We need a four-axis palletizing robot arm for tyre plants and warehouses, delivered on its own floor stand with a tyre gripper fitted. Crews there lift tyres by hand all shift. The first job is car tyres lying flat, 13 to 18 inch bore, up to 25 kg, and nothing may press on the tread. Other customers will fit their own tools, so I want 160 kg on the flange, tool included, at 3,159 mm reach. It must serve pallets all round, and the tool must always face the floor. Top speeds are 140°/s on each of the three main axes running alone and 305°/s for turning the tool. It should come back to a spot within 1 mm.

The stand has to fit a 2 m square of concrete floor, and the whole delivery must stay under 2.5 tonnes. Sites have 400 V three-phase and air at 6 bar; the control cabinet is a separate project. Existing tools need a 160 mm face with a 63 mm centring bore, M10 threads on a 125 mm circle and two 10 mm dowels on that same circle. They also need five air lines, a signal cable and a way for a fieldbus cable at the wrist, and none of that may hang along the arm where a tyre can snag it. Protection is IP54. If the power fails, arm and load stay where they are.

We plan on 400 a year. It's a mid-priced machine: cost matters, but downtime costs the customer more, so wearing parts must be reachable.

---

## What 160 kg at 3,159 mm asks

The payload weighs 1,570 N. I count forces twice (2 g) for hard stops. Links of 1,250 and 1,400 mm start 270 mm ahead of the swivel axis, and the tool hangs 250 mm ahead of the wrist. With the arms opened to 169.5° they span 2,639 mm, so reach is 270 + 2,639 + 250 = 3,159 mm.

With the upper arm level, the moment at the elbow is (160 + about 70 kg of wrist) × 9.81 × 1.4 m = 3.2 kN m. The arm's own weight brings it to about 3.6 kN m.

## Where the motors and the balance go

| Choice | Taken | Alternative | Why it loses |
|---|---|---|---|
| Upper arm drive | motor at the shoulder, with crank, push rod and counterweight | motor at the elbow | It holds 3.6 kN m against a reducer rated 3.14; a counterweight there would load the shoulder |
| Level tool | two levelling rods and a bell crank | a driven wrist pivot | A fifth motor and reducer at the far end, and level only as long as the controller keeps it so |
| Lower arm balance | spring balancer, about 120 kg | counterweight | 2.75 kN m at 0.5 m is 560 kg, which takes the 2.2 t drawn to over 2.6 t |
| Swivel gearing | wheel, idler, pinion | wheel and pinion | At the same 314 mm offset and ratio the wheel grows from 255 to 520 mm |
| Tyre grip | fingers spread in the bore | clamp from outside | It presses on the tread |

## Keeping the linkages off dead centre

Crank and casing tail are 460 mm long and raised 5° from the upper arm's line. Fully stretched, the push rod still has 460 × sin 15.5° = 123 mm of lever and carries 3.6 / 0.123, about 30 kN. Without the 5° the lever is 84 mm and the force 43 kN. At 2 g the fork pin takes 30 kN at each bearing, 37.5 mm outside the middle of its half of the eye: 1,125 N m on Ø40, about 180 MPa. Heat-treated 42CrMo4 yields at 650 MPa and carries that, even doubled by the collar's notch.

The wrist horn stands at 38°. Over the upper arm's range of +15.5° to −120° the top rod keeps 22° or more from it, a lever of 210 mm. The payload's 392 N m then pulls 1.9 kN.

## Four drives

Each driven joint has a servo motor with brake and absolute encoder, and a cycloidal reducer whose own bearings carry what it turns.

| Axis | Standing, kN m | Moving with 160 kg, estimate | Rated / peak |
|---|---|---|---|
| Swivel | – | 6.7 | 3.14 / 7.84 |
| Lower arm | 3.33 | 6.5 | 3.86 / 9.65 |
| Upper arm | 2.21 | 4.3 | 3.14 / 7.84 |
| Flange | – | 0.34 | 0.49 / 1.23 |

The lower arm's rating is 28.4 N m × 170 × 0.8. Without the balancer it would stand at 3.33 + 2.75 = 6.1 kN m, well over that. The flange figure is 160 kg with a 0.35 m radius of gyration (19.6 kg m²) brought to 200°/s in 0.2 s. Moving, the main axes exceed their ratings, so an all-shift cycle's mean torque is still to be worked out.

Three nested springs, 25.6 N/mm together, are compressed from 487 to 198 mm as the arm goes from upright to level. They pull 4.9 to 12.3 kN; at level the lever is 224 mm.

The swivel's bearings see an estimated 18.6 kN m of tilt, against 20.6 allowed. On the base's eight M20 screws, 419 mm from the axis, that is 2 × 18.6 / (8 × 0.419) = 11 kN on the worst one. With under a tenth to spare, the tilt must be summed again for the tool's real centre.

## Lines through a turning joint

The swivel reducer is hollow, so its motor stands beside it. The 16 lines form a round bundle in an acetal sleeve of 80 mm bore. Between the two entry plates 520 mm run straight on the axis, so ±180° twists them about 345° a metre. Cable and hose must be rated for 360°. Nine lines go on inside both arms and leave between the wrist bearings.

## Pieces at 400 a year

That number pays for patterns and core boxes, but hardly for casting dies. Hollow links suit sand casting: one piece holds bearing seats, cable way and stops. It asks for draft, even walls and risers at heavy bosses. Iron goes where forces are high and close to the axis, aluminium where weight hangs far out.

| Pieces | Material | Process |
|---|---|---|
| Base, turret, lower arm, crank, push rod, elbow casing, balancer drum and eye | ductile iron | sand cast, machined |
| Counterweight | cast iron | sand cast, pad machined |
| Upper arm, wrist housing, bell crank, levelling rods, gear case, connector box | aluminium A356 | sand cast, machined |
| Pins, shafts, spacers of the taper bearings | 42CrMo4 | turned, seats ground |
| Five spur gears | 42CrMo4 | turned, hobbed, skived, nitrided |
| Motor adapter, drum head, tool flange, tubes | steel C45 | turned |
| Floor frame | S235 | sawn tube and cut plate, welded |
| Service box | DC01 | laser cut, folded, welded |
| Covers and connector plates | S235 | laser cut |
| Harness sleeve | acetal | turned |
| Gaskets | foam | die cut |

The upper arm is a box with 11 mm walls. With 270 kg at the wrist, its own weight counted in, and 2 g it bears about 19 MPa 590 mm from the elbow. Ten M12 screws hold it, on hardened washers: 40 kN on 309 mm² is 130 MPa on the aluminium, which needs the T6 temper (yield 165 MPa).

Motors, reducers, bearings, seals, nuts, rails, air cylinder and connectors are bought.

## Gripping from inside

A 50 mm cylinder draws a spider up, and four links push the fingers out on rails. Shut, the lips reach a radius of about 160 mm and pass a 13 inch bead (165 mm). A 60 mm stroke brings the finger faces to 230 mm; an 18 inch bore needs 229. The pull is 1,057 N, which gives about 110 N a finger at 13 inches and 315 N at 18. The lip under the bead carries the weight, 61 N each for a 25 kg tyre.

## Building and servicing it

1. Weld and machine the frame's bed, then weld the rest round it.
2. Build gear box, swivel reducer and base onto the turret, and bolt the unit down. Take out the castings' three eye bolts and plug their threads.
3. Fit crank and arm reducer to the lower arm and set it between the cheeks; then add the crank's reducer, the motor adapter and the two shoulder motors.
4. Close the balancer in a press and hang it on its trunnions.
5. Add upper arm, bell crank, push rod, counterweight, lower rod, wrist and top rod.
6. Draw in the harness before its clamps and covers close; fit the gripper last.

Pivots have grease nipples. The encoder battery comes out with its own cover. The balancer's guide tube and bushes slide out with the drum shut, once the eye is off its rod. The robot is hoisted only by shipping brackets on the M20 threads in the base's feet. The eye bolts serve the bare turret and the bare base. Left in, they would invite a sling under the whole 2.2 t, and each is rated for 1,200 kg, so M20 set screws close their threads.

## Check against the brief

| Target | Verdict |
|---|---|
| 160 kg at 3,159 mm | drives met standing; the moving loads are estimates with the payload's centre at the flange, to be tested, as are the castings |
| All round, tool facing the floor | met: ±180°, level by linkage |
| 140°/s and 305°/s | motor speed met (4,036 of 4,500 rpm; 4,708 of 5,000); there the lower arm has only 3.8 kN m against 3.33 standing, its run-up to be tested; missed by the swivel beyond 2,100 mm reach; a cure takes a larger swivel drive, so I ask the buyer: may it turn slower out there? |
| Within 1 mm | to be tested; the swivel's spur gears add 0.14 mm of lost motion at full reach, and each 1′ in its reducer 0.92 mm, so spots must be approached from one side |
| 2 m square | met: 1,768 mm over the feet |
| Under 2.5 t | met: 2,060 kg budgeted; the drawn pieces come to about 2.2 t |
| Tool face, lines, supplies | met: 160 mm face, 63 mm bore, ten M10 threads and two 10 mm dowels on 125 mm; 400 V and 6 bar; the lines run inside the arms; only the gripper's own two hoses loop free below the wrist |
| 13 to 18 inch tyres, tread free | tread met: only bead and sidewall are touched; bores met, but at 13 inches the lips have only 5 mm of room all round, so the tyre must lie centred, by a device still to be designed; grip to be tested |
| IP54 | to be tested |
| Holds without power | arm met: 50 N m × 170 = 8.5 kN m of brake at each arm joint against 3.33 standing; the grip relies on a valve in the cell that stays put and a non-return valve; missed when a hose tears, as the tyre then drops: the cylinder's pulling port needs a pilot-operated non-return valve of its own, with a hand vent that frees a tyre when the air is gone. From that port to the column's outside is only 21 mm, so the valve would stand out where the two hoses wind round; its place, its pilot line and the hoses' length have to be worked out, and its hold tested |
| Wearing parts reachable | met for grease points, battery and balancer bushes; the time to change the harness is to be tested |
| 400 a year | processes chosen for it; shop hours still to be reckoned |
| Mid-priced | not costed; quotes needed before release |

Trade-offs, accepted or open:

- Motor torque falls above 2,000 rpm. At full load and reach, with all axes moving, the controller allows 90°/s on the swivel and 50°/s on the arms.
- The harness twist is close to its rating. That stays open: it needs a life test, and a longer straight run if it fails.
- The turret's cheek feet and saddle corners are heavy places with little feeding margin, so the first castings are radiographed there. The counterweight may hold a small void.

No rubber pad catches the upper arm at −120°; only the controller does. If it fails, the tool strikes frame or floor, so people must stay behind the cell's fence. Nor does any stop end the swivel's ±180°, and 7° further on the harness passes its 360° a metre. Both ends need hard stops or safety-rated limits, which aren't in the model yet. The top rod can't run on to dead centre at 38° − 180° = −142°: a pad keeps the arms 30° apart, so the lower arm would have to lean at least 82° forward. With the shoulder 996 mm above the floor and the tool's face 300 mm below the wrist, that face would then be at most 996 + 1,250 × cos 82° − 1,400 × sin 142° − 300 = 8 mm up, and the frame's rim is 92 mm high.

The model that follows lacks the gripper's own valve, the swivel's stops or limits, the centring device and a larger swivel drive; release waits for the first three, for the quotes and for the buyer's answer on the swivel, as a larger drive changes base and turret.

design.py (build123d, millimetres) builds the pieces and their assembly, and ends with product, the parts list, where each made piece names the folder of its shop programs. Its other words: bodies: what moves as one, the first standing still; joins: how the copies of a body hold; joints: a tree, each at 0 in the pose drawn; stops: copies that meet at the end of a range; loops: pins that close a linkage; couples: gears, screws, belts and cables; springs: their two ends; cables: drawn only; order: each copy with the way it comes from, and how far; show: about six seconds of the product at work; stands: false if it is held, hung or bolted down; mounted: what a wall, door or bench holds; yearly: how many are made in a year; spec: the ratings, loads, sizes and flows of such a product; drives: what moves each axis; tools: tool points with their payload; unit: two parts of one bought reducer or screw; tolerances: datums, sizes and fits that matter, by piece. Part 1 of 5:

FILE: design.py
"""Four-axis palletizing robot, 160 kg at 3,159 reach, on a welded floor frame, with a gripper that spreads in a tyre's bore.

Heights count from the base's underside. Each link is drawn about its own pivot, with the lower arm upright and the upper arm level;
-y is the robot's right side.
"""

import math
from collections import defaultdict, namedtuple
from contextlib import contextmanager
from functools import cache

from build123d import *


Eye = namedtuple("Eye", "u v r")  # a circle that an outline wraps
Bore = namedtuple("Bore", "kind at way d depth pitch")  # a machined hole, from its mouth along way
Turned = namedtuple("Turned", "start outside inside")  # (diameter, up to z) steps from z = start
Gasket = namedtuple("Gasket", "rim holes window")


def polar(length, angle, about=(0, 0)):
    return about[0] + length * math.cos(math.radians(angle)), about[1] + length * math.sin(math.radians(angle))


def ring(d, count, start=0, about=(0, 0)):
    return [polar(d / 2, start + 360 * k / count, about) for k in range(count)]


def grid(a, b, about=(0, 0)):
    return [(about[0] + i * a / 2, about[1] + k * b / 2) for i, k in ((1, 1), (-1, 1), (-1, -1), (1, -1))]


def oblong(a, b, r, about=(0, 0)):
    return [(*corner, r) for corner in grid(a, b, about)]


SWING = 1  # the base, turned against the turret
LEAN = -30  # lower arm, forward of upright
RISE = 5  # upper arm, above level
TWIST = 22  # gripper

# Links
SHOULDER = (270, 880)
LOWER_ARM = 1250
UPPER_ARM = 1400
TOOL_OFFSET = 250
TOOL_DROP = 300
TAIL = polar(460, 175)  # push rod pin, on crank and elbow casing
BACK_LEVER = polar(340, 154.5)  # lower rod pin, on turret and bell crank
HORN = polar(560, 38)  # top rod pin, on bell crank and wrist
PUSH_ROD_Y = -93
LOWER_ROD_Y = 345
TOP_ROD_Y = 168
BALANCER_Y = 155

# Shop sizes
DRAFT = 1.2
LEAD_IN = 0.8
LEAST_BORED = 21.5  # smaller holes in turned pieces are drilled
PITCH = {3: 0.5, 4: 0.7, 5: 0.8, 6: 1, 8: 1.25, 10: 1.5, 12: 1.75, 16: 2, 20: 2.5, 24: 3}
CLEARANCE = {3: 3.4, 4: 4.5, 5: 5.5, 6: 6.6, 8: 9, 10: 11, 12: 13.5, 16: 17.5, 20: 22}
HEAD = {3: 5.5, 4: 7, 5: 8.5, 6: 10, 8: 13, 10: 16, 12: 18, 16: 24, 20: 30}
SOCKET = {3: 2.5, 4: 3, 5: 4, 6: 5, 8: 6, 10: 8, 12: 10, 16: 14, 20: 17}
COUNTERBORE = {5: 9.5, 6: 11, 8: 15, 10: 18, 12: 20, 16: 26}
COVER_SHEET = 3.04
CLINCH = {4: (5.4, 7.9), 5: (6.4, 8.7)}  # self-clinching nuts: hole, body
NIPPLE_RECESS = (20, 10)  # in the head of a pin: room for a grease coupler of up to 18
ZERO_PIN = 6  # a reamed hole on each side of every axis takes the gauge that sets its zero

# Grease nipple of the pivots, DIN 71412 A
GREASE_NIPPLE_D = 6  # thread, major diameter
GREASE_NIPPLE_DEEP = 5.5  # length of the thread
GREASE_NIPPLE_AF = 7  # hexagon, across flats
GREASE_NIPPLE_BODY = 3  # height of the hexagon
GREASE_NIPPLE_ANGLE = 0  # the head's lean from the thread's axis
GREASE_NIPPLE_Z = 3  # height at which the head's axis leaves the thread's
GREASE_NIPPLE_OUT = 0  # along the head's axis to its foot
GREASE_NIPPLE_HEAD = 6.5  # diameter of the head's bead, which the coupler grips

# Harness
Lead = namedtuple("Lead", "d row column")  # a cable or hose, and its seat in the round bundle that goes up the swivel
MOTOR_LEADS = {"lower arm": (Lead(16, -20, 17), Lead(8, -5, 27)), "upper arm": (Lead(16, -20, 0), Lead(8, -6, -27)), "swivel": (Lead(16, -20, -17), Lead(8, 4, -27)),
               "flange": (Lead(10, -5, -14), Lead(8, 9, -14))}  # power and encoder
FAN_LEAD = Lead(6, 14, -26)
TOOL_LINES = [Lead(10, -5, 14), Lead(10, -5, 0), Lead(10, 23, 14), Lead(10, 23, -14), Lead(10, 23, 0), Lead(12, 9, 14), Lead(15, 9, 0)]  # five for air, user cable, fieldbus tube
ARM_ROW = 9  # the middle of the nine that go on through the arms
ARM_SPREAD = 1.15  # the seats lie further apart in the arms
ENTRY_SPREAD = 1.25  # and in the entry plates
ENTRY = (110, 150, 14)
ENTRY_SCREWS = grid(90, 130)
ENTRY_POST = 200
BASE_BEND = [(-245, 0, 62, -14), (-80, 0, 38, 0), (0, 0, 118, 90)]  # x, y, z, slope
HARNESS_SLEEVE = Turned(168, [(87.7, 437), (94, 445)], [(80, 445)])  # lines the swivel's tube from end to end, 5 or more clear of the greased bundle

# Pivots, on pairs of taper roller bearings (the trunnions on needles)
PIVOT_BEARING = (40, 68, 19, 14.5)  # ISO 355, 32008: bore, outside, width, width of the outer ring
ELBOW_BEARING = (60, 95, 23, 17.5)  # ISO 355, 32012
PIN_COLLAR = 50
INTERFERENCE = 0.03  # of an outer ring in its seat, N7
SLIDING = 0.02  # play of an outer ring that floats in its seat, H7
PIVOT_SEAT = PIVOT_BEARING[1] - INTERFERENCE
ELBOW_SEAT = ELBOW_BEARING[1] - INTERFERENCE
PIVOT_SEAL = (PIN_COLLAR, 68, 8)
ELBOW_SEAL = (75, 95, 10)
INNER_SEAL = (70, 85, 8)
ELBOW_SHOULDER = 34  # depth of an outer ring's seat
BOSS_WIDTH = 76
BOSS_SHOULDER = (29, 45)  # from the face toward the rod
BOSS_FEED = sum(BOSS_SHOULDER) / 2  # grease comes in between the bearings
ROD_EYE = 40
ROD_GAP = 2
PIN_SCREWS = ring(63, 4, 45)
FORK_HALF = 69
FORK_GAP = 31
FORK_FEED = 43.3  # from the fork's middle: between seal and bearing
PUSH_EYE_HALF = 28
CAP_THICK = 8
CAP_SPIGOT = 8
SHIM = 1  # chosen at assembly to preload the bearings of forks and wrist
SMALL_CAP_SCREWS = ring(85, 4, 45)
LARGE_CAP_SCREWS = ring(98, 4, 45)
ELBOW_CAP_SCREWS = ring(136, 4, 45)
WRIST_PIN_SCREWS = ring(92, 4, 45)
TRUNNION_SCREWS = ring(108, 4, 45)
ROD_PIN = Turned(-50, [(76, -42), (49.98, 10), (40.02, 60), (37.6, 63), (40, 74)], [])
FORK_PIN = Turned(-60, [(39.99, PUSH_EYE_HALF), (49.98, 42), (39.99, 60)], [])  # slides in; the bearings' preload clamps the rod between collar and spacer
FORK_SPACER = Turned(PUSH_EYE_HALF, [FORK_PIN.outside[1]], [(40.03, 42)])
WRIST_PIN = Turned(-20, [(68, -10), (112, 0), (49.98, 53 + SHIM), (39.99, 72 + SHIM)], [])
TRUNNION_SEAT = 68
TRUNNION_PIN = Turned(-14, [(84, -8), (126, 0), (67.92, 38.6), (39.99, 60.5)], [])
THRUST_WASHER = (40.1, 62, 2)  # between each pin's shoulder and the drum, which floats 0.4 each way and follows its rod
# The elbow shaft is tight only in the fork's right cheek. Its four cones slide on, and the nut clamps them solid with sleeve and spacers;
# each spacer is ground to its own pair, for a preload of 2 kN
ELBOW_NUT = (55, 75, 11)
ELBOW_SHAFT = Turned(-165, [(92, -156), (75.05, -108), (74.98, -91), (59.98, -50), (58, 50), (59.98, 243), (52, 247), (ELBOW_NUT[0], 261)], [])
ELBOW_SPACER = Turned(-68, [(66, -64), (69.98, 64), (66, 68)], [(60.04, 68)])
ELBOW_SLEEVE = Turned(91, [(74.98, 182)], [(60.04, 182)])  # slides in the fork's left cheek
BELL_SPACER = Turned(205, [(66, 209), (79, 221), (66, 225)], [(60.1, 225)])  # its rim keeps it in the shaft's way
SMALL_CAP = Turned(-CAP_SPIGOT, [(67.9, 0), (100, CAP_THICK)], [(60, 2), (0, CAP_THICK)])
LARGE_CAP = Turned(SHIM - CAP_SPIGOT, [(67.9, 0), (114, CAP_THICK)], [(60, 2), (0, CAP_THICK)])
ELBOW_CAP = Turned(-3, [(94.9, 0), (156, CAP_THICK), (116, 16)], [(84, 2), (0, 16)])

# Servo motors: flange square, bolt circle, spigot, shaft, shaft length, key, screws, shaft's thread, length
Motor = namedtuple("Motor", "square circle spigot shaft reach key screw thread length")
MAIN_MOTOR = Motor(180, 200, 114.3, 35, 79, 10, 12, 8, 300)
WRIST_MOTOR = Motor(130, 145, 110, 22, 58, 6, 8, 6, 210)
MOTOR_FLANGE = 18

# Floor frame
FRAME_HALF = 800
FRAME_CORNER = 190
FRAME_TUBE = 76.2
FRAME_BEAM = 101.6
FRAME_WALL = 7.94  # with the pads, the welds see a range of 13 MPa from the load and 23 with acceleration
BEAM_Y = 380
CROSS_X = 450
FRAME_PLATE = (840, 780, 24)
FRAME_PAD = 100  # on the floor under each crossing of the beams
FOOT = (160, 110, 15.88)
FOOT_OUT = 84  # beyond the frame
ANCHOR = (46, 0)
ANCHOR_HEIGHT = 65
STAND = FOOT[2] + FRAME_TUBE + FRAME_PLATE[2]

# Base
BASE_PLATE = 42
BASE_DRUM = 490
BASE_TOP = 187
PILOT = 4  # depth of a reducer carrier's recess
BASE_BOLTS = grid(640, 540) + grid(540, 640)
BASE_DOWELS = [(-220, -300), (220, -300)]
# Of two pins that stand far apart the second is a diamond pin, with its waist on the line between them
BASE_DIAMOND = (20.03, 19.97, 3, 16)  # shank, head, width of the lands, waist
BASE_EYE = (-235, -200)  # takes an eye bolt for the bare base, never the robot; then it is plugged
# Two M20 threads in each foot take the shipping brackets, by which alone the robot is hoisted, on four slings. With the lower arm 20 back and
# the upper arm 40 down its centre of mass lies within 50 of the swivel's axis, 200 or more inside the threads on every side
HOIST_THREADS = grid(500, 540) + grid(570, 460)
BASE_REAR = -352
BOX_REAR = -520
BOX_FLANGE = 14
DUCT_Z = 81
BOX_SCREWS = grid(180, 80, (0, DUCT_Z))
BOX_MOUTH = (222, 268)
BASE_EARTH = (-92, 70)
PLATE_EARTH = (84, 76)
GASKET = (2.4, 1.6)  # foam as cut, and squeezed down to its washers
GASKET_WASHER = (6.4, 12, GASKET[1])
PLATE_SIZE = (272, 316, 6.35)
PLATE_MIDDLE = 162
PLATE_SCREWS = grid(248, 290) + grid(248, 74) + [(0, 145), (0, -145)]
BASE_PORTS = [(-28, 78), (5, 78), (-38, 45), (-5, 45), (28, 45)]
AIR_THREAD = (16.66, 1.337)  # G3/8
SMALL_AIR_THREAD = (9.73, 0.907)  # G1/8
ROUND_SOCKET = 28
ROUND_SCREWS = grid(32, 32)
BASE_USER = (82, 30)
BASE_BUS = (64, 108)
Socket = namedtuple("Socket", "window screws")  # of a rectangular connector
MAIN_SOCKET = Socket((34, 82), grid(32, 103))  # size 16
ENCODER_SOCKET = Socket((34, 49), grid(32, 70))  # size 6
MAIN_SOCKETS = [(14, -56), (82, -62)]
ENCODER_SOCKET_AT = (-80, 30)
SCREEN_SCREWS = grid(100, 13, (0, -122.5))  # for the screens of the controller's cables
BOARD_SIZE = (44, 44, 1.6)
BOARD_AT = (-32, 8)
BOARD_SCREWS = grid(35, 35)
BATTERY_AT = (-73, -62)
BATTERY_HATCH = (36, 66)
BATTERY_COVER = (62, 98)
BATTERY_COVER_SCREWS = grid(44, 80)
BATTERY = (32, 48, 22)  # on the cover's inside: it comes out with it on a slack lead, while the plate stays on
BATTERY_SCREWS = [(0, 28), (0, -28)]

# Swivel
SWIVEL_CASE = Turned(193, [(436, 235), (379.9, 255), (376, 320)], [])
SWIVEL_CARRIER = Turned(BASE_TOP - PILOT, [(329.9, 215), (350, 290), (330, 315)], [(104, 315)])
GEAR_PAD = 345  # the turret's ring that the gear box stands on
GEAR_FLOOR = 360
GEAR_ROOF = 407
GEAR_TOP = 425
GEAR_CROWN = 440
WHEEL_Z = 370
WHEEL_OPENING = 266
SWIVEL_INPUT = Turned(285, [(160, 300), (150, 345), (170, WHEEL_Z), (120.02, 423)], [(106, 423)])
SWIVEL_CASE_SCREWS = ring(410, 16, 11.25)
SWIVEL_CARRIER_SCREWS = [spot for start in (-27, 0, 27) for spot in ring(250, 3, start)]
SWIVEL_FEED = (150, 60, 164)  # radius and angle of the grease's way up through the carrier, and height of its inlet in the base
SWIVEL_TUBE = Turned(175, [(140, 183), (103.9, 195), (100, 437)], [(88, 437)])
SWIVEL_TUBE_SCREWS = ring(122, 4, 45)
SWIVEL_MODULE = 2.5
SWIVEL_TEETH = (102, 64, 21)  # wheel, idler, pinion
SWIVEL_RATIO = 35.61
IDLER_X = SWIVEL_MODULE * (SWIVEL_TEETH[0] + SWIVEL_TEETH[1]) / 2
PINION_X = IDLER_X + SWIVEL_MODULE * (SWIVEL_TEETH[1] + SWIVEL_TEETH[2]) / 2
GEAR_BEARING = -100  # of the gear train, seen from above
# The five spur gears are never quenched once their teeth are cut: they are of heat-treated bar, skived to ISO 1328 grade 6 and plasma nitrided,
# in place of being case hardened and ground. Their flanks bear 480 MPa at the rated torque and 760 at the peak
BACKLASH = 0.05  # off each gear: 0.14 of lost motion at full reach
PEDESTAL = 540
GEAR_PAD_R = 163
GEAR_OUTLINE = [Eye(0, 0, 161), (IDLER_X, -113, 200), (PINION_X + 96, -96, 26), (PINION_X + 96, 96, 26), (IDLER_X, 113, 200)]
GEAR_PAD_SCREWS = [polar(147, a) for a in (55, 105, 155, -55, -105, -155)]  # through case and plate into the turret
GEAR_PAD_DOWELS = ring(294, 2, 90)
GEAR_CASE_SCREWS = [(IDLER_X - 22, s * 96) for s in (1, -1)] + [polar(84, a, (PINION_X, 0)) for a in (90, 0, -90)]
GEAR_CASE_DOWEL = (-147, 0)
GEAR_DIAMOND = (10.02, 9.98, 2, 8)
SWIVEL_WHEEL = Turned(0, [(SWIVEL_MODULE * (SWIVEL_TEETH[0] + 2), 25), (129, 35.5)], [(120.05, 35.5)])
SWIVEL_WHEEL_SCREWS = ring(146, 6)
IDLER = Turned(0, [(70, 5), (SWIVEL_MODULE * (SWIVEL_TEETH[1] + 2), 30), (70, 38)], [(46.98, 12), (41, 26), (46.98, 38)])
IDLER_PIN = Turned(-15, [(25.04, 0), (31, 5), (24.99, 57)], [])
IDLER_SPACER = Turned(0, [(31, 4.5)], [(25.1, 4.5)])
SWIVEL_PINION = Turned(-172, [(SWIVEL_MODULE * (SWIVEL_TEETH[2] + 2), -143), (46, -123), (60.02, -105), (68, -10)], [(15, -158), (9, -79), (35.01, -10)])

# Turret and shoulder
TURRET_FACE = 235
SKIRT = (720, 288, 322)
DOG_TOP = 342
DOG_SCREW = (338, 0)
CHEEK_R = 194
RIGHT_CHEEK = (-325, -168)
LEFT_CHEEK = (224, 298)
LEFT_MOTOR_Y = 316
CARRIER_PAD = 147
CARRIER_PILOT = (120, 6)
# A rib inside each flank of the breast feeds its cheek as the casting freezes, and a pad leads on across the left cheek's groove
FEED_RIB = [(120, 290, 0), (120, 470, 100), (300, 710, 0), (480, 710, 0), (480, 290, 0)]
FEED_RIB_Y = 185
FEED_PAD = (-110, -65, 242)  # from and to which angle, y
STOP_FLANGE = (250, -274, -243)
STOP_HOLES = [polar(228, a, SHOULDER) for a in range(-15, 136, 15)]
CHEEK_BOSSES = [polar(203, a, SHOULDER) for a in (67.5, 112.5)]
CHEEK_TAB_HOLES = [(52, 1036), (72, 1036)]
SHOULDER_ZERO = polar(238, 82.5)
WEIGHT_STOP = (-285, -165, 436)  # the counterweight meets its pad just past the upper arm's range
ROD_ANCHOR = (SHOULDER[0] + BACK_LEVER[0], SHOULDER[1] + BACK_LEVER[1])
TRUNNION = (-332, SHOULDER[1])
TRUNNION_HALF = (167, 203)
LIFTING_EYES = [(-462, -45, 650), (-165, 338, 650)]  # take eye bolts for turning the bare turret over, never for the robot; then they are plugged
SHOULDER_RATIO = 171
ARM_CASE = Turned(96, [(322, 147), (327.9, 167), (370, 215)], [])  # its back is open to the grease pocket in the arm's foot: shut here
ARM_CARRIER = Turned(100, [(280, 130), (300, 200), (290, LEFT_CHEEK[0]), (CARRIER_PILOT[0] - 0.03, LEFT_CHEEK[0] + PILOT)], [])
ARM_CASE_SCREWS = ring(348, 18, 10)
ARM_CARRIER_SCREWS = [spot for start in (-18, 0, 18) for spot in ring(252, 4, start)]
CRANK_CASE = Turned(175, [(280, 230), (283.9, 250), (325, 280)], [(250, 275), (270, 280)])
CRANK_CARRIER = Turned(154, [(99.96, 158), (230, 190), (250, 260), (230, 279)], [])
CRANK_CASE_SCREWS = ring(304, 16, 11.25)
CRANK_SCREWS = ring(156, 12)
# Grease goes in low on the adapter, crosses the reducer, and leaves through the top of the crank's hub with the upper arm level
CRANK_FEED = polar(110, 250)
CRANK_VENT = polar(110, 90)  # lets the air out of the motor's side at the first filling
CRANK_DRAIN = (88, 105, -90)  # radius and angle of the way through carrier and hub, and y of the outlet
ADAPTER = Turned(276, [(269.9, 280), (325, 312), (266, 325)], [(240, 284), (114.33, 325)])
INPUT_GEAR = Turned(-160, [(36, -92), (56, -10)], [(15, -151), (9, -79), (35.01, -10)])

# Lower arm: (z, back, front, half width)
LOWER_ROWS = [(60, -35, 135, 155), (330, -35, 135, 155), (420, -35, 135, 143), (450, -22, 135, 141), (520, -35, 135, 137), (750, -35, 135, 137),
              (805, -22, 135, 137), (880, -35, 135, 137), (1040, -35, 135, 155), (1120, -35, 118, 164), (1270, -45, 76, 164)]
LOWER_WALL = 14
FOOT_R = 192
FOOT_BLEND = [(85, 171), (125, 152), (165, 140), (220, 134)]  # z, front: the beam's face sweeps into the foot
FOOT_SIDES = (-158, 167)
FOOT_GAP = (-112, 75)
ELBOW_FORK = (108, 168)
BALANCER_PIN = (-242, 0)
LUG_SPOT = (110, 78, 3)  # spot faces for the eye and for the pin's flange, and how deep they go
PAD_SPOT = (-191, 232)
PAD_FACES = (-30, 85)
FOLD_STOP = (-65, -134, 236, 192)  # x, y, z, direction: the crank meets this pad as the arms fold
STRETCH_STOP = (-37, -50, 960, 180)  # the elbow casing meets this one as they stretch
ELBOW_ZERO = (15, 100)
ARM_COVER = (150, 170)
ARM_COVER_Z = 630
ARM_COVER_SCREWS = grid(126, 146)
CLAMP_SCREWS = [(-20, 0), (20, 0)]
CLAMP_REACH = 58

# Crank and counterweight: (y, back, knee of the back, underside)
WEIGHT_FACE = -605
WEIGHT_FLANGE = 35
WEIGHT_TOP = 24
WEIGHT_ROWS = [(-135, -864, -188, -250), (-200, -864, -192, -256), (-300, -832, -192, -258), (-380, -784, -186, -250), (-440, -732, -172, -220), (-490, -676, -152, -170)]
WEIGHT_POCKETS = [(-202, -818), (-284, -794), (-366, -750), (-442, -694)]  # y, back; cored from below so that it freezes sound
WEIGHT_PAD = (-254, -150)
WEIGHT_SCREWS = grid(120, 100, WEIGHT_PAD)

# Elbow casing: (x, right, left, underside, top); upper arm: (x, half width, underside, top)
CASING_ROWS = [(-450, -159, -27, -8, 95), (-380, -159, -27, 2, 126), (-290, -132, 48, 10, 160), (-190, -100, 92, 12, 188), (-120, -95, 95, 8, 197), (275, -92, 92, 0, 197)]
CASING_PARTING = -60
CASING_HUB = 102
HARNESS_SLOT = 52  # half width
CASING_PLUGS = [(-110, 64, 194), (95, 64, 194), (95, -64, 194)]  # blanked threads for the user's fittings
CASING_COVER = (152, 136)
CASING_COVER_AT = (168, 95)
CASING_COVER_SCREWS = grid(120, 100)
ARM_JOINT = 290
JOINT_FLANGE = (94, -12, 199)  # half width, underside, top
ARM_FLANGE = 24
WASHER_SEAT = (2, 1.5)  # depth and corner of the strips that are milled across the flange's back
WASHER_SEAT_EDGES = (18.5, 167.5)
JOINT_WASHER = (13, 24, 2.5)  # hardened: a screw's 40 kN press on the aluminium with 130 MPa
ARM_JOINT_SCREWS = [(y, z) for z in (4, 182) for y in (-68, -34, 0, 34, 68)]
ARM_DOWELS = [(-76, 93), (76, 93)]
UPPER_ROWS = [(300, 88, 20, 166), (440, 85, 20, 166), (590, 82, 20, 151), (1120, 68, -37, 94), (1330, 107, -59, 70), (1400, 107, -62, 62)]
UPPER_WALL = 11
UPPER_PLUGS = [(x, side * y, z) for x, y, z in ((570, 52, 151), (1070, 44, 98)) for side in (1, -1)]
UPPER_COVER = (160, 100)
UPPER_COVER_AT = (865, -26)
UPPER_COVER_SCREWS = grid(140, 80)
# The cover's pad and the shipping rest are cored from inside
COVER_PAD_WALL = 18
SHIPPING_REST = (1200, 1310, -70, 70)  # from, to, underside, half width
WRIST_EARS = 112
WRIST_FORK = (115, 155)
BELL_HUB = (171, 266)

# Levelling rods
TOP_ROD = (31, 32)  # half width, half height
LOWER_ROD = (24, 29)
ROD_NECK = 17

# Wrist
WRIST_FACE = -205
WRIST_FLOOR = -145
WRIST_PAD = -100
WRIST_MODULE = 2
WRIST_TEETH = (74, 26)
WRIST_RATIO = 32.54
TOOL_AXIS = (TOOL_OFFSET, 0)
WRIST_MOTOR_AT = (TOOL_OFFSET, -WRIST_MODULE * sum(WRIST_TEETH) / 2)
WRIST_CASE = Turned(-268, [(222, WRIST_FACE), (181.92, -195)], [])
WRIST_CARRIER = Turned(-275, [(159.96, -255), (170, -220), (150, WRIST_FACE)], [(52, WRIST_FACE)])
WRIST_INPUT = Turned(-230, [(78, -220), (70, -203), (96, -190), (60.02, -155)], [(52, -155)])
WRIST_CASE_SCREWS = [spot for spot in ring(204, 16, 11.25) if spot[1] > -95]
WRIST_WHEEL = Turned(0, [(WRIST_MODULE * (WRIST_TEETH[0] + 2), 20), (66, 24.5)], [(60.05, 24.5)])
WRIST_WHEEL_SCREWS = ring(80, 6)
WRIST_PINION = Turned(-90, [(WRIST_MODULE * (WRIST_TEETH[1] + 2), -68), (42, -10)], [(11, -83), (6.6, -58), (22.01, -10)])
WRIST_TUBE = Turned(-282, [(50.05, -277.5), (56, -275), (50, -138)], [(44, -138)])  # its collar is shut in under the reducer
TOOL_FLANGE = Turned(0, [(160, 8), (171, 14), (186, 28)], [(63, 18), (50, 22.5), (56.4, 25), (160, 28)])
FLANGE_SCREWS = ring(86, 4) + ring(134, 4, 45)
WRIST_DRAIN = (70, 15, 19.5)  # radius and angle of the grease's way down through the carrier, and height of its outlet in the flange
TOOL_DOWELS = ring(125, 2)
DOWEL_POSITION = 0.02  # zone of their holes in flange and gripper
TOOL_SCREWS = [spot for spot in ring(125, 12) if abs(spot[1]) > 1]
# The service box is two folded sheets, welded tight all round; plate and lid lie on gaskets, and the lines come in through grommets
SERVICE_BOX = (215, 352, 15, WRIST_FORK[0] - 2, -136, 187)  # back, front, right, left, bottom, top
SERVICE_SHEET = 2.66
SERVICE_TAB = (36, -60, 120)  # length, bottom, top
SERVICE_TAB_SCREWS = [(SERVICE_BOX[0] - 24, -40), (SERVICE_BOX[0] - 24, 100)]
SERVICE_PLATE = (84, 270, 6.35)
SERVICE_MIDDLE = (64, 40)
SERVICE_WINDOW = (58, 232)
SERVICE_SCREWS = grid(60, 252)
SERVICE_PORTS = [(-17, 0), (17, 0), (-17, -32), (17, -32), (0, -62)]
SERVICE_USER = (0, 44)
SERVICE_BUS = (0, 96)
SERVICE_HATCH = (79, 226)
SERVICE_LID = (125, 276, 1.9)
SERVICE_LID_AT = (sum(SERVICE_BOX[:2]) / 2, 38)
SERVICE_LID_SCREWS = [(x, z) for x in (-51.5, 51.5) for z in (-127, 0, 127)]
SERVICE_ENTRY = (84, 38, 14)
SERVICE_ENTRY_AT = (SERVICE_MIDDLE[0], -115)
SERVICE_ENTRY_WINDOW = (58, 28)
SERVICE_ENTRY_SCREWS = [(-37, 0), (37, 0)]
SERVICE_GROMMETS = [(-19, -6), (7, 7.5), (-21, 7.5), (21, 7.5), (-7, 7.5), (-3, -6), (14, -5)]

# Balancer, along its own z from the trunnions
DRUM = (305, 270, -250, 272)  # outside, inside, back, mouth
DRUM_BOSS = 162
DRUM_SCREWS = ring(289, 12, 15)
DRUM_HEAD = Turned(240, [(110, 266), (273.9, DRUM[3]), (DRUM[0], 297)], [(60, 268), (91, 297)])
DRUM_VENT = (60, 0)
GUIDE_TUBE = Turned(138, [(59.5, 240), (59.95, 268), (90, 273)], [(44, 266), (50, 273)])  # slides in, and is changed with its bushes while the drum stays shut
GUIDE_TUBE_SCREWS = ring(76, 4, 45)
ROD_BUSH = (40.04, 44.04, 25)  # pressed in, its bore closes to 40.01: 0.05 of play on the rod, which is 39.96 over its chrome
ROD_BUSHES = (139, 240)
DRUM_COVER_SCREWS = ring(100, 3)
EYE_NECK = 85
SPRING_ROD = Turned(-507, [(24, -470), (19.6, -464), (24.9, -454), (39.94, 0), (19.6, 6), (24, 32)], [])
SPRING_SEAT = Turned(-492, [(258, -482), (220, -474), (90, -454)], [(60, -474), (25.1, -454)])
SPRING_GROOVES = [(142, 212), (220, 262)]  # their walls centre each spring at both ends
GROOVE_DEPTH = 14  # in the head
SEAT_GROOVE_DEPTH = SPRING_SEAT.outside[1][1] - SPRING_SEAT.outside[0][1]
# Outside, wire, active coils, free length: 25.6 N/mm in all, 4.9 kN and 265 MPa with the arm upright, 12.3 kN and 660 MPa with it level, 44 short of solid
SPRINGS = {"outer": (258, 18, 6.5, 680), "middle": (210, 15, 8.25, 680), "inner": (168, 12, 10.5, 680)}

# Fan and shroud of the swivel motor, from the motor's flange
SHROUD = (-46, 112, 102, -85, 290)  # back, front, half width, bottom, top
SHROUD_SHEET = 1.9
SHROUD_SCREWS = [(0, 50), (0, 160)]
FAN_Z = 25
FAN = (160, 38)
FAN_SCREWS = grid(124, 124)

# Gripper, from the tool flange's face
COLUMN_TUBE = (107.95, 6.35)
# The tube is butt welded to a neck at each end, in a groove 6 wide over a spigot, clear of the screws
COLUMN_HEAD = Turned(-67, [(94.8, -62), (98, -56), (106, -14), (160, 0), (62.95, 5)], [(90, -14), (48, 5)])
COLUMN_FOOT = Turned(0, [(165, 16), (106, 28), (98, 34), (94.8, 39)], [(90, 39)])
COLUMN_SCREWS = [spot for spot in TOOL_SCREWS if abs(spot[0]) > 1]
DISC = (500, 19.05)
DISC_TOP = -240
GUIDE = Turned(-80, [(43.9, 0), (88, 56)], [(23, -50), (21, 56)])
CYLINDER = (65.5, 105, 60)  # ISO 21287, bore 50: square, length, stroke
CYLINDER_SCREWS = grid(46.5, 46.5)
CYLINDER_PORTS = (8.2, 96.8)
RAIL = (58, 234, 17.5, 30)  # size 20 profile rail: from, to, height, height over the carriage
RAIL_SCREWS = [(86 + 60 * k, 0) for k in range(3)]
RAIL_SINK = 8.5
CARRIAGE_X = 100  # shut, the lips pass a 13 inch bead; open, the fingers fill one of 18
CARRIAGE_SCREWS = grid(36, 32)
BLOCK = (50, 70, 40)
BLOCK_PIN = 25
FINGER = (12.7, 63.5, 190)
FINGER_SCREWS = grid(50, 25, (0, -BLOCK[2] / 2))
LIP = (21, 6.35)  # goes under the bead
REST = 42  # lies on the sidewall
LINK = (168, 18, 12.7)
LINK_SLOT = 13.2
SPIDER = (60, 30, 19.05)  # pin radius, arm width, thickness
BLOCK_TOP = DISC_TOP - DISC[1] - RAIL[3]
LINK_SLANT = math.degrees(math.asin((CARRIAGE_X - SPIDER[0]) / LINK[0]))
SPIDER_Z = BLOCK_TOP - BLOCK_PIN - LINK[0] * math.cos(math.radians(LINK_SLANT))
CYLINDER_FACE = DISC_TOP + GUIDE.outside[-1][1]
PISTON_END = CYLINDER_FACE - 8 - CYLINDER[2]
PULL_LENGTH = round(PISTON_END - SPIDER_Z - SPIDER[2] / 2, 2)
PULL_ROD = Turned(-36, [(12, -19), (9.4, -15), (13.95, 0), (19.97, PULL_LENGTH), (7.7, PULL_LENGTH + 3), (10, PULL_LENGTH + 14)], [])
PULL_FLATS = (17, 6, 20)  # across, from, to


# Places and features. A face is named by its outward normal; spots on it are (y, z), (x, z) or (x, y).

def point(axis, level, u=0, v=0):
    return Vector({"X": (level, u, v), "Y": (u, level, v), "Z": (u, v, level)}[axis])


def across(axis, level):
    plane = {"X": Plane.YZ, "Y": Plane.XZ, "Z": Plane.XY}[axis]
    return Plane(point(axis, level), plane.x_dir, plane.z_dir)


def on(face, level, spots=((0, 0),), about=(0, 0), frame=Pos()):
    """Places on a face, each with its z pointing out of the metal."""
    axis, out = face[1], point(face[1], int(face[0] + "1"))
    return [frame * Plane(point(axis, level, u + about[0], v + about[1]), across(axis, 0).x_dir, out).location for u, v in spots]


def around(place, spots, z=0):
    return [place * Pos(u, v, z) for u, v in spots]


def sunk(places, depth):
    return [place * Pos(0, 0, -depth) for place in places]


def on_rim(spot, y, r, angle):
    """A place on the rim of a boss that lies along y."""
    return on("+X", r, [(y, 0)], frame=Pos(spot[0], 0, spot[1]) * Rot(0, -angle, 0))[0]


def on_drum(r, angle, z):
    """A place on the rim of an upright drum."""
    return on("+X", r, [(0, z)], frame=Rot(0, 0, angle))[0]


def bores(kind, places, d, depth, pitch=None):
    """kind: drill, tap through, ream through; tap, ream and passage (blind); sink (flat floor); seat (bored to size, with a lead-in)."""
    return [Bore(kind, p.position, -p.z_axis.direction, d, depth, pitch or PITCH.get(d)) for p in places]


def screw_holes(places, size, depth, sink=0):
    return (bores("sink", places, COUNTERBORE[size], sink) if sink else []) + bores("drill", sunk(places, sink), CLEARANCE[size], depth - sink)


def nipple_on(spot, y, r, angle, parting=None):
    """Where a grease nipple stands on a cast boss: its taper thread is tight before its hexagon seats."""
    return on_rim(spot, y, r + 0.5 - (0 if parting is None else abs(y - parting) * math.tan(math.radians(DRAFT))), angle)


def grease_holes(places, depth, kind="drill"):
    return [*bores("tap", places, GREASE_NIPPLE_D, GREASE_NIPPLE_DEEP + 2), *bores(kind, places, 5, depth)]


def plug_holes(spots):
    return bores("tap through", sunk([Pos(*spot) for spot in spots], -4), 6, 20)


def pilot(hole):
    """Diameter and depth of the drill that goes before a tap or reamer."""
    if hole.kind.startswith("tap"):
        d = hole.d - hole.pitch
        return (round(d + 0.01, 1) if d < 13 else round(2 * d) / 2), hole.depth + 3 * hole.pitch
    return (round(hole.d - 0.2, 1) if hole.d < 13 else round(hole.d) - 0.5), hole.depth + ("through" in hole.kind)


def machine(holes):
    """Cuts the holes out of the piece that is being built."""
    tools = []
    for hole in holes:
        r = hole.d / 2
        shape = [(0, 0), (r, 0), (r, hole.depth), (0, hole.depth)]
        if hole.kind in ("tap", "ream"):
            d, depth = pilot(hole)
            shape[3:] = [(d / 2, hole.depth), (d / 2, depth), (0, depth + 0.3 * d)]
        if hole.kind == "passage":
            shape[3] = (0, hole.depth + 0.3 * hole.d)
        if hole.kind == "seat":
            shape[1:2] = [(r + LEAD_IN, 0), (r, LEAD_IN)]
        half = Face(Wire.make_polygon([(x, 0, z) for x, z in shape]))
        tools.append(Plane(hole.at, z_dir=hole.way) * Solid.revolve(half, 360, Axis.Z))
    add(tools, mode=Mode.SUBTRACT)


def outline(corners, inset=0):
    """A face round corners (u, v, radius) and Eyes, drawn in by inset."""
    pairs = lambda row: zip(row, [*row[1:], row[0]])
    if sum(a[0] * b[1] - a[1] * b[0] for a, b in pairs(corners)) < -1e-6:
        corners = corners[::-1]
    wrapped = lambda c: c.r if isinstance(c, Eye) else 0
    normals = [math.degrees(math.atan2(b[1] - a[1], b[0] - a[0]) - math.acos((wrapped(a) - wrapped(b)) / math.dist(a[:2], b[:2]))) for a, b in pairs(corners)]
    arcs = []
    for k, corner in enumerate(corners):
        start, turn, centre, r = normals[k - 1], (normals[k] - normals[k - 1]) % 360, corner[:2], corner[2]
        if not isinstance(corner, Eye):
            turn, r = (turn, r) if turn < 180 else (turn - 360, -r)
            centre = polar(-(r or inset) / math.cos(math.radians(turn / 2)), start + turn / 2, centre)
        arcs.append([polar(r - inset if r else 0, start + part * turn, centre) for part in (0, 0.5, 1)])
    edges = []
    for arc, after in pairs(arcs):
        edges += [Edge.make_three_point_arc(*arc)] if arc[0] != arc[2] else []
        edges.append(Edge.make_line(arc[2], after[0]))
    return Face(Wire(edges))


def lofted(axis, sections, edge=0, ruled=True):
    """A body through (level, face) sections; edge rounds the rims of its two ends, or of each as a pair."""
    with BuildPart() as body:
        loft([across(axis, level) * face for level, face in sections], ruled=ruled)
        for (level, _), r in zip((sections[0], sections[-1]), edge if isinstance(edge, tuple) else (edge, edge)):
            if r:
                fillet([e for e in body.edges() if all(abs((e @ t).dot(point(axis, 1)) - level) < 1e-3 for t in (0, 0.5, 1))], r)
    return body.part


def slab(axis, corners, start, end, edge=0, parting=None):
    """An outline from start to end along the axis; with a parting, its walls are drafted away from that level."""
    if parting is None:
        return lofted(axis, [(start, outline(corners)), (end, outline(corners))], edge)
    widest = min(max(parting, start), end)
    return lofted(axis, [(level, outline(corners, abs(level - widest) * math.tan(math.radians(DRAFT)))) for level in sorted({start, widest, end})], edge)


def boss(axis, spot, r, start, end, edge=0, parting=None):
    """A round slab."""
    widest = start if parting is None else min(max(parting, start), end)
    slope = 0 if parting is None else math.tan(math.radians(DRAFT))
    return lofted(axis, [(level, Pos(*spot) * Face(Wire.make_circle(r - abs(level - widest) * slope))) for level in sorted({start, widest, end})], edge)


def limb(axis, rows, r, parting=0, ruled=True):
    """A cast beam through rows (level, right, left, low, high); its two broad faces fall away from the parting at that y."""
    sections = []
    for level, right, left, low, high in rows:
        a, b = (abs(y - parting) * math.tan(math.radians(DRAFT)) for y in (right, left))
        corners = [(right, low + a, r), (parting, low, 0), (left, low + b, r), (left, high - b, r), (parting, high, 0), (right, high - a, r)]
        sections.append((level, outline(corners if axis == "X" else [(v, y, k) for y, v, k in corners])))
    return lofted(axis, sections, ruled=ruled)


def span(u0, u1, v0, v1, r=0):
    return [(u0, v0, r), (u1, v0, r), (u1, v1, r), (u0, v1, r)]


def shifted(corners, by):
    return [(Eye if isinstance(c, Eye) else lambda *v: v)(c[0] + by[0], c[1] + by[1], c[2]) for c in corners]


def contour(shape, edge=LEAD_IN):
    """The (radius, z) corners of a turned piece, up its outside and down its inside, with the outer corners broken."""
    corners = []
    for steps, way in ((shape.outside, 1), (shape.inside or [(0, shape.outside[-1][1])], -1)):
        ends = [shape.start] + [z for _, z in steps]
        corners += [(d / 2, z) for k, (d, _) in enumerate(steps) for z in ends[k:k + 2]][::way]
    drilled = [corner for corner in corners[2 * len(shape.outside):] if 2 * corner[0] < LEAST_BORED]
    corners, broken = list(dict.fromkeys(corners)), []
    for k, here in enumerate(corners):
        before, after = Vector(corners[k - 1]) - Vector(here), Vector(corners[(k + 1) % len(corners)]) - Vector(here)
        size = round(min(edge, before.length / 3, after.length / 3), 1)
        if here not in drilled and size >= 0.3 and after.cross(before).Z > 0:
            broken += [tuple(Vector(here) + side.normalized() * size)[:2] for side in (before, after)]
        else:
            broken.append(here)
    return broken


def spun(corners):
    """(radius, z, rounding) corners, revolved about z."""
    with BuildPart() as body:
        revolve(Plane.XZ * outline(corners), Axis.Z)
    return body.part


def turned(shape, holes=(), edge=LEAD_IN):
    with BuildPart() as piece:
        with BuildSketch(Plane.XZ):
            Polygon(*contour(shape, edge), align=None)
        revolve(axis=Axis.Z)
        if holes:
            machine(holes)
    return piece.part


def plate(face, thickness, holes=()):
    with BuildPart() as piece:
        extrude(face, thickness, dir=(0, 0, 1))
        if holes:
            machine(holes)
    return piece.part


def cut(*bodies):
    for body in bodies:
        add(body, mode=Mode.SUBTRACT)


def with_flats(rod, flats, start, end):
    """A rod with two flats for a spanner."""
    with BuildPart() as piece:
        add(rod)
        with PolarLocations(flats, 2), Locations((0, 0, (start + end) / 2)):
            Box(flats, flats, end - start, mode=Mode.SUBTRACT)
    return piece.part


FLIP = Rot(180, 0, 0)


def pivot_holes(mouth, cap_screws):
    """The boss of an overhung pin. mouth lies on the face toward the rod, with z into the boss."""
    back = mouth * Pos(0, 0, BOSS_WIDTH)
    return [*bores("seat", [mouth * FLIP], PIVOT_SEAT, BOSS_SHOULDER[0]), *bores("seat", [back], PIVOT_SEAT, BOSS_WIDTH - BOSS_SHOULDER[1]),
            *bores("sink", [back], 60, BOSS_WIDTH - BOSS_SHOULDER[0] + 1), *bores("tap", around(back, cap_screws), 6, 14)]


def eye_holes(face):
    """The eye that a rod pin is screwed to."""
    return [*bores("seat", [face], PIN_COLLAR, ROD_EYE), *bores("tap", around(face, PIN_SCREWS), 6, 14)]


FORK_FACES = on("-Y", PUSH_ROD_Y - FORK_HALF, [TAIL]) + on("+Y", PUSH_ROD_Y + FORK_HALF, [TAIL])
FORK_HOLES = [*bores("seat", FORK_FACES, PIVOT_SEAT, FORK_HALF - FORK_GAP), *bores("tap", [p for face in FORK_FACES for p in around(face, LARGE_CAP_SCREWS)], 6, 14)]
OFF_ROD = ROD_EYE / 2 + ROD_GAP
FORK_FEEDS = (PUSH_ROD_Y - FORK_FEED, PUSH_ROD_Y + FORK_FEED)


def motor_screws(motor):
    return ring(motor.circle, 4, 45)


def motor_holes(motor, face, depth):
    return [*bores("seat", [face], motor.spigot + 0.03, depth), *bores("tap", around(face, motor_screws(motor)), motor.screw, {12: 26, 8: 20}[motor.screw])]


# Castings

SWIVEL_INLET = on_drum(BASE_DRUM / 2 - 1, *SWIVEL_FEED[1:])
BASE_HOLES = [
    *bores("tap", [SWIVEL_INLET], 10, 10, 1), *bores("passage", [SWIVEL_INLET], 8, 95),
    *bores("passage", on("+Z", BASE_TOP - PILOT, [polar(*SWIVEL_FEED[:2])]), 6, 19), *bores("ream", [on_drum(BASE_DRUM / 2, 90, 167)], ZERO_PIN, 14),
    *bores("seat", on("+Z", BASE_TOP), 330, PILOT),
    *screw_holes(on("-Z", 145, SWIVEL_CARRIER_SCREWS), 16, 38, sink=3),
    *bores("sink", on("+Z", BASE_PLATE, BASE_BOLTS), 40, 1), *screw_holes(on("+Z", BASE_PLATE, BASE_BOLTS), 20, BASE_PLATE),
    *bores("ream through", on("+Z", BASE_PLATE, BASE_DOWELS), 20.02, BASE_PLATE),
    *bores("ream through", on("+Z", BASE_PLATE, [(320, 320)]), 12, BASE_PLATE),
    *bores("tap through", on("+Z", BASE_PLATE, HOIST_THREADS), 20, BASE_PLATE),
    *bores("tap through", on("+Z", BASE_PLATE, [BASE_EYE]), 20, BASE_PLATE),
    *bores("tap", on("-X", BASE_REAR, BOX_SCREWS), 8, 18), *bores("tap", on("-X", BASE_REAR, [BASE_EARTH]), 6, 12),
]


@cache
def base_casting():
    half = [(360, 55, 8), (320, 100, 20), (320, 200, 30), (352, 250, 20), (352, 352, 35), (255, 352, 25), (140, 292, 30), (0, 352, 300), (-140, 292, 30),
            (-230, 352, 25), (BASE_REAR + 3, 352, 35)]
    r = BASE_DRUM / 2
    with BuildPart() as base:
        add(slab("Z", half + [(x, -y, k) for x, y, k in half[::-1]], 0, BASE_PLATE, (0, 4), parting=0))
        add(spun([(0, 10, 0), (r + 20, 10, 0), (r + 20, BASE_PLATE, 0), (r + 1, BASE_PLATE, 12), (r - 2, BASE_TOP, 4), (0, BASE_TOP, 0)]))
        add(slab("X", [(-120, 10, 0), (120, 10, 0), (117, 155, 10), (-117, 155, 10)], BASE_REAR, -150))  # cable duct
        cut(spun([(0, 0, 0), (225, 0, 0), (220, 145, 20), (92, 145, 0), (90, BASE_TOP, 0), (0, BASE_TOP, 0)]))
        for angle in (22, 68, 112, -22, -68, -112):
            add(Rot(0, 0, angle) * lofted("Z", [(50, outline(span(216, 232, -6, 6))), (150, outline(span(148, 232, -9, 9)))]))  # ribs
        cut(slab("X", [(-74, 0, 0), (74, 0, 0), (70, 132, 15), (-70, 132, 15)], BASE_REAR, -190))
        cut(slab("Y", [(-88, 0, 0), (88, 0, 0), (80, 8, 0), (-80, 8, 0)], -360, 360))  # relief between the feet
    return base.part


def make_base():
    with BuildPart() as base:
        add(base_casting())
        machine(BASE_HOLES)
    return base.part


PLATE_PLACE = Plane((BOX_REAR, 0, PLATE_MIDDLE), (0, -1, 0), (-1, 0, 0)).location
BOX_ENTRY = Plane((BASE_REAR - BOX_FLANGE, 0, DUCT_Z), (0, 0, -1), (-1, 0, 0)).location
BOX_HOLES = [*screw_holes(on("+X", BASE_REAR, BOX_SCREWS), 8, BOX_FLANGE), *screw_holes(on("+X", BASE_REAR, [BASE_EARTH]), 6, BOX_FLANGE),
             *bores("tap", around(PLATE_PLACE, PLATE_SCREWS), 6, 11), *bores("tap", around(BOX_ENTRY, ENTRY_SCREWS), 6, 8)]

@cache
def connector_box_casting():
    with BuildPart() as box:
        add(slab("Y", [(BOX_REAR + 5, 8, 0), (BASE_REAR - 4, 8, 0), (BASE_REAR - 4, 155, 0), (-392, 155, 8), (-392, 280, 10), (-428, 280, 5), (-428, 346, 10),
                       (-490, 346, 10), (-490, 314, 5), (BOX_REAR + 5, 314, 0)], -120, 120, parting=0))
        add(slab("X", oblong(*PLATE_SIZE[:2], 8, (0, PLATE_MIDDLE)), BOX_REAR, BOX_REAR + 18))
        add(slab("X", span(-122, 122, 6, 157, 8), BASE_REAR - BOX_FLANGE, BASE_REAR))
        cut(slab("Y", [(BOX_REAR - 5, 28, 0), (BOX_REAR + 22, 28, 0), (BOX_REAR + 34, 18, 8), (BASE_REAR - BOX_FLANGE, 18, 6), (BASE_REAR - BOX_FLANGE, 144, 6), (-403, 144, 15),
                       (-403, 269, 8), (-439, 269, 12), (-439, 335, 6), (-479, 335, 6), (-479, 296, 10), (BOX_REAR - 5, 296, 0)], -BOX_MOUTH[0] / 2, BOX_MOUTH[0] / 2))
        cut(slab("X", oblong(108, 84, 15, (0, DUCT_Z)), BASE_REAR - 20, BASE_REAR))
    return box.part


def make_connector_box():
    with BuildPart() as box:
        add(connector_box_casting())
        machine(BOX_HOLES)
    return box.part


GEAR_FRAME = Rot(0, 0, GEAR_BEARING)
RIGHT_FACE, = on("-Y", RIGHT_CHEEK[0], [SHOULDER])
LEFT_FACE, = on("+Y", LEFT_MOTOR_Y, [SHOULDER])
ANCHOR_MOUTH, = on("+Y", LOWER_ROD_Y + OFF_ROD, [ROD_ANCHOR])
TRUNNION_FACES = on("-Y", BALANCER_Y - TRUNNION_HALF[1], [TRUNNION]) + on("+Y", BALANCER_Y + TRUNNION_HALF[1], [TRUNNION])
LIFTING_PLACES = [Pos(*spot) * Rot(0, 0, 90) for spot in LIFTING_EYES]
ARM_GREASE = around(LEFT_FACE, ring(270, 2, 45))
ANCHOR_GREASE = nipple_on(ROD_ANCHOR, LOWER_ROD_Y + OFF_ROD + BOSS_FEED, 55, 135)
CARRIER_FACE, = on("-Y", LEFT_CHEEK[0], [SHOULDER])
TURRET_HOLES = [
    *bores("seat", on("-Z", TURRET_FACE), 380, 22), *bores("tap", on("-Z", TURRET_FACE, SWIVEL_CASE_SCREWS), 12, 24),
    *bores("tap", on("+Z", GEAR_PAD, GEAR_PAD_SCREWS, frame=GEAR_FRAME), 8, 14),
    *bores("ream through", on("-Z", 323, GEAR_PAD_DOWELS, frame=GEAR_FRAME), 10, 22),
    *bores("tap", [Pos(*WEIGHT_STOP)], 8, 22), *bores("ream", [on_drum(BASE_DRUM / 2, 90, 255)], ZERO_PIN, 14),
    *bores("ream through", on("-Y", STOP_FLANGE[1], [SHOULDER_ZERO], SHOULDER), ZERO_PIN, STOP_FLANGE[2] - STOP_FLANGE[1]),
    *bores("tap", on("-Y", RIGHT_CHEEK[0] + 2, CHEEK_BOSSES), 6, 14), *bores("tap through", on("-Y", -268, CHEEK_TAB_HOLES), 6, 19),
    *bores("seat", [RIGHT_FACE], 342, 75), *bores("seat", sunk([RIGHT_FACE], 75), 284, 24),
    *bores("tap", around(RIGHT_FACE, CRANK_CASE_SCREWS, -75), 12, 22),
    *bores("tap through", on("-Y", STOP_FLANGE[1], STOP_HOLES), 16, STOP_FLANGE[2] - STOP_FLANGE[1]),
    *motor_holes(MAIN_MOTOR, LEFT_FACE, LEFT_MOTOR_Y - LEFT_CHEEK[0]), *bores("sink", [CARRIER_FACE], *CARRIER_PILOT),
    *screw_holes(around(LEFT_FACE, ARM_CARRIER_SCREWS), 16, LEFT_MOTOR_Y - LEFT_CHEEK[0], sink=22),
    *bores("tap", ARM_GREASE, 10, 10, 1), *bores("drill", ARM_GREASE, 8, LEFT_MOTOR_Y - LEFT_CHEEK[0]),
    *pivot_holes(ANCHOR_MOUTH, SMALL_CAP_SCREWS), *grease_holes([ANCHOR_GREASE], 28),
    *bores("seat", TRUNNION_FACES, TRUNNION_SEAT, TRUNNION_HALF[1] - TRUNNION_HALF[0]),
    *bores("tap", [p for face in TRUNNION_FACES for p in around(face, TRUNNION_SCREWS)], 6, 14),
    *bores("tap", LIFTING_PLACES, 20, 34), *bores("tap through", on("-Z", SKIRT[1], [DOG_SCREW]), 20, DOG_TOP - SKIRT[1]),
]


def bow(back, right, left, shoulder, corner, apex, r):
    """A level section of the turret's front: flat sides, and a round breast that aims at apex."""
    return outline([(back, right, 12), (shoulder, right, corner), (apex, 0, r), (shoulder, left, corner), (back, left, 12)])


@cache
def turret_casting():
    (x, z), left, hub = SHOULDER, LEFT_CHEEK[1] - 2, BASE_DRUM / 2
    post = [(TRUNNION[0] - 74, 630, 8), (TRUNNION[0] + 74, 630, 8), Eye(*TRUNNION, 73)]
    with BuildPart() as turret:
        # breast and cheeks
        add(lofted("Z", [(310, bow(78, -left, left, 108, 20, 560, 303)), (455, bow(78, -left, left, 108, 20, 560, 303)), (510, bow(78, -322, left, 165, 25, 520, 370)),
                         (770, bow(78, -322, left, 422, 40, 447, 2500)), (z, bow(78, -322, left, 422, 40, 447, 2500))]))
        cut(lofted("Z", [(300, bow(40, -254, 246, 125, 30, 400, 265)), (465, bow(40, -254, 246, 125, 30, 400, 265)), (770, bow(40, -232, 228, 388, 30, 420, 1200)),
                         (900, bow(40, -232, 228, 388, 30, 420, 1200))])
            - [slab("Y", FEED_RIB, *sorted((side * FEED_RIB_Y, side * 320)), edge=12) for side in (-1, 1)])
        cut(slab("X", [(RIGHT_CHEEK[1], 690, 20), (178, 690, 20), (192, 716, 10), (232, 716, 0), (232, 910, 0), (RIGHT_CHEEK[1], 910, 0)], 200, 470))
        cut(boss("Y", SHOULDER, CHEEK_R - 1, 170, LEFT_CHEEK[0] + 8))
        add(boss("Y", SHOULDER, CHEEK_R, *RIGHT_CHEEK, edge=6))
        add(boss("Y", SHOULDER, CHEEK_R, *LEFT_CHEEK, edge=(6, 12)))
        add(boss("Y", SHOULDER, 152, left - 10, LEFT_MOTOR_Y, edge=(0, 4)))
        cut(boss("Y", SHOULDER, 145, -228, RIGHT_CHEEK[1]), boss("Y", SHOULDER, 108, LEFT_CHEEK[0] - 5, 275) - boss("Y", SHOULDER, 70, 200, 300))
        feed_pad = slab("Y", [(*SHOULDER, 0), *((*polar(250, angle, SHOULDER), 0) for angle in FEED_PAD[:2])], FEED_PAD[2], 300)
        cut(boss("Y", SHOULDER, 178, LEFT_CHEEK[0] - 5, 268) - boss("Y", SHOULDER, CARRIER_PAD, 200, 300) - feed_pad)
        # flange for the movable stops, and the lugs of the fixed ones
        add(slab("Y", shifted([(*polar(170, -48), 5), (*polar(252, -26), 20), Eye(0, 0, STOP_FLANGE[0]), (*polar(252, 146), 20), (*polar(170, 170), 5)], SHOULDER), *STOP_FLANGE[1:], edge=4)
            - boss("Y", SHOULDER, 180, *RIGHT_CHEEK))
        add(slab("Y", shifted([(150, -110, 6), (252, -110, 12), (215, -180, 90), (100, -250, 6), (110, -160, 6)], SHOULDER), -212, -170, edge=5))
        add(slab("Y", shifted([(-155, 80, 6), (-224, 147, 8), (-250, 112, 15), (-178, -15, 6)], SHOULDER), -212, -170, edge=5))
        add(slab("Y", [(38, 1050, 10), (38, 990, 30), (84, 930, 5), (116, 1050, 5)], -268, -249, edge=3))
        for spot in CHEEK_BOSSES:
            add(boss("Y", spot, 15, RIGHT_CHEEK[0] + 2, STOP_FLANGE[1] + 5, edge=(3, 0)))
        # pockets and cable windows
        pocket = [(98, 760, 22), (190, 672, 100), (290, 672, 20), (140, 518, 25), (98, 518, 20)]
        cut(slab("Y", pocket, -340, -272, edge=(0, 10)), slab("Y", pocket, 262, 320, edge=(10, 0)))
        cut(slab("Y", [(112, 655, 25), (254, 655, 18), (135, 533, 14), (112, 533, 12)], -300, 300))
        # saddle and posts of the balancer
        add(lofted("Z", [(level, outline(span(back, -246, -95, side, 20))) for level, back, side in ((310, -303, 175), (435, -303, 190), (615, -500, 366), (650, -500, 366))], edge=(0, 6))
            - lofted("Z", [(level, outline(span(back, -200, right, left, 20))) for level, back, right, left in
                           ((440, -276, -48, 148), (592, -444, -48, 300), (614, -466, -4, 314), (660, -466, -4, 314))])
            - boss("X", (BALANCER_Y, 750), 160, -520, -400)
            - slab("Y", [(-432, 628, 14), (-280, 628, 16), (-280, 460, 14)], -110, -64, edge=(0, 8)))
        for side in (-1, 1):
            inner, outer = (BALANCER_Y + side * y for y in TRUNNION_HALF)
            add(slab("Y", post, *sorted((inner, outer - 2 * side)), edge=5))
            add(boss("Y", TRUNNION, 65, *sorted((outer, outer - 5 * side))))
        # bracket of the lower rod
        add(lofted("Z", [(level, outline(span(*sizes, 14))) for level, *sizes in ((310, -125, 100, 236, 292), (480, -135, 100, 280, 338), (700, -135, 100, 292, 352), (780, -135, 70, 322, 378),
                                                                                (920, -122, 48, 380, 430), (ROD_ANCHOR[1], -85, 11, 380, 430))]))
        add(lofted("Z", [(520, outline(span(-132, -100, 300, 334, 10))), (600, outline(span(-198, -100, 310, 368, 22))), (650, outline(span(-198, -100, 310, 368, 22)))]))
        add(boss("Y", ROD_ANCHOR, 55, LOWER_ROD_Y + OFF_ROD, LOWER_ROD_Y + OFF_ROD + BOSS_WIDTH, edge=3))
        # skirt, floor and low rear wall
        add(spun([(0, TURRET_FACE, 0), (hub - 2, TURRET_FACE, 3), (hub, SKIRT[1], 8), (SKIRT[0] / 2 - 1, SKIRT[1], 4), (SKIRT[0] / 2, SKIRT[2], 4), (322, SKIRT[2], 10),
                  (310, 336, 5), (0, 336, 0)]))
        add(spun([(278, 330, 0), (301, 330, 0), (301, 432, 8), (278, 432, 8)]) & slab("Z", [(0, 0, 0), (0, 400, 0), (-400, 400, 0), (-400, -400, 0), (-310, -400, 0)], 300, 450))
        add(slab("Z", span(-222, -166, -252, -206, 6), 315, 428, edge=(0, 4)))
        add(slab("Z", [Eye(*WEIGHT_STOP[:2], 26), Eye(-262, -152, 25)], 315, WEIGHT_STOP[2], edge=(0, 3)))
        add(spun([(295, 365, 0), (322, 367, 5), (322, 393, 5), (295, 395, 0)]) & slab("Z", [(0, 0, 0), (*polar(400, -150), 0), (*polar(400, -132), 0)], 300, 450))  # rib between the two blocks
        add(boss("Z", (0, 0), GEAR_PAD_R, 300, GEAR_PAD))
        add(slab("Z", span(290, 425, -28, 28, 10), 314, DOG_TOP, edge=4))  # dog for a stop that the site may add
        cut(spun([(0, 255, 0), (193, 255, 0), (193, 323, 4), (WHEEL_OPENING / 2, 323, 0), (WHEEL_OPENING / 2, 350, 0), (0, 350, 0)]))
    return turret.part


def make_turret():
    with BuildPart() as turret:
        add(turret_casting())
        machine(TURRET_HOLES)
    return turret.part


PEDESTAL_FACE = Pos(PINION_X, 0, PEDESTAL)
SWIVEL_OUTLET = Pos(150, 30, GEAR_TOP)
GEAR_CASE_HOLES = [
    *screw_holes(on("+Z", GEAR_TOP, GEAR_CASE_SCREWS), 8, GEAR_TOP - GEAR_FLOOR, sink=9), *screw_holes(on("+Z", GEAR_TOP, GEAR_PAD_SCREWS), 8, GEAR_TOP - GEAR_FLOOR, sink=12),
    *bores("ream through", on("-Z", GEAR_FLOOR, [GEAR_CASE_DOWEL]), 10.02, GEAR_TOP - GEAR_FLOOR),
    *bores("seat", on("-Z", GEAR_ROOF), 150 + SLIDING, 16), *bores("sink", on("-Z", GEAR_ROOF), 136, 17),
    *bores("seat", on("+Z", GEAR_CROWN), 120, 13), *bores("sink", on("+Z", GEAR_CROWN), 110, 20),
    *bores("sink", on("-Z", GEAR_ROOF, [(IDLER_X, 0)]), 40, 1), *bores("seat", on("-Z", GEAR_ROOF + 1, [(IDLER_X, 0)]), 25.02, 10),
    *bores("tap", on("+Z", GEAR_CROWN, ENTRY_SCREWS, frame=GEAR_FRAME.inverse()), 6, 11.5),
    *motor_holes(MAIN_MOTOR, PEDESTAL_FACE, 8), *bores("seat", on("-Z", GEAR_ROOF, [(PINION_X, 0)]), 95 + SLIDING, 42),
    *bores("tap through", [SWIVEL_OUTLET], 10, GEAR_TOP - GEAR_ROOF, 1),
]
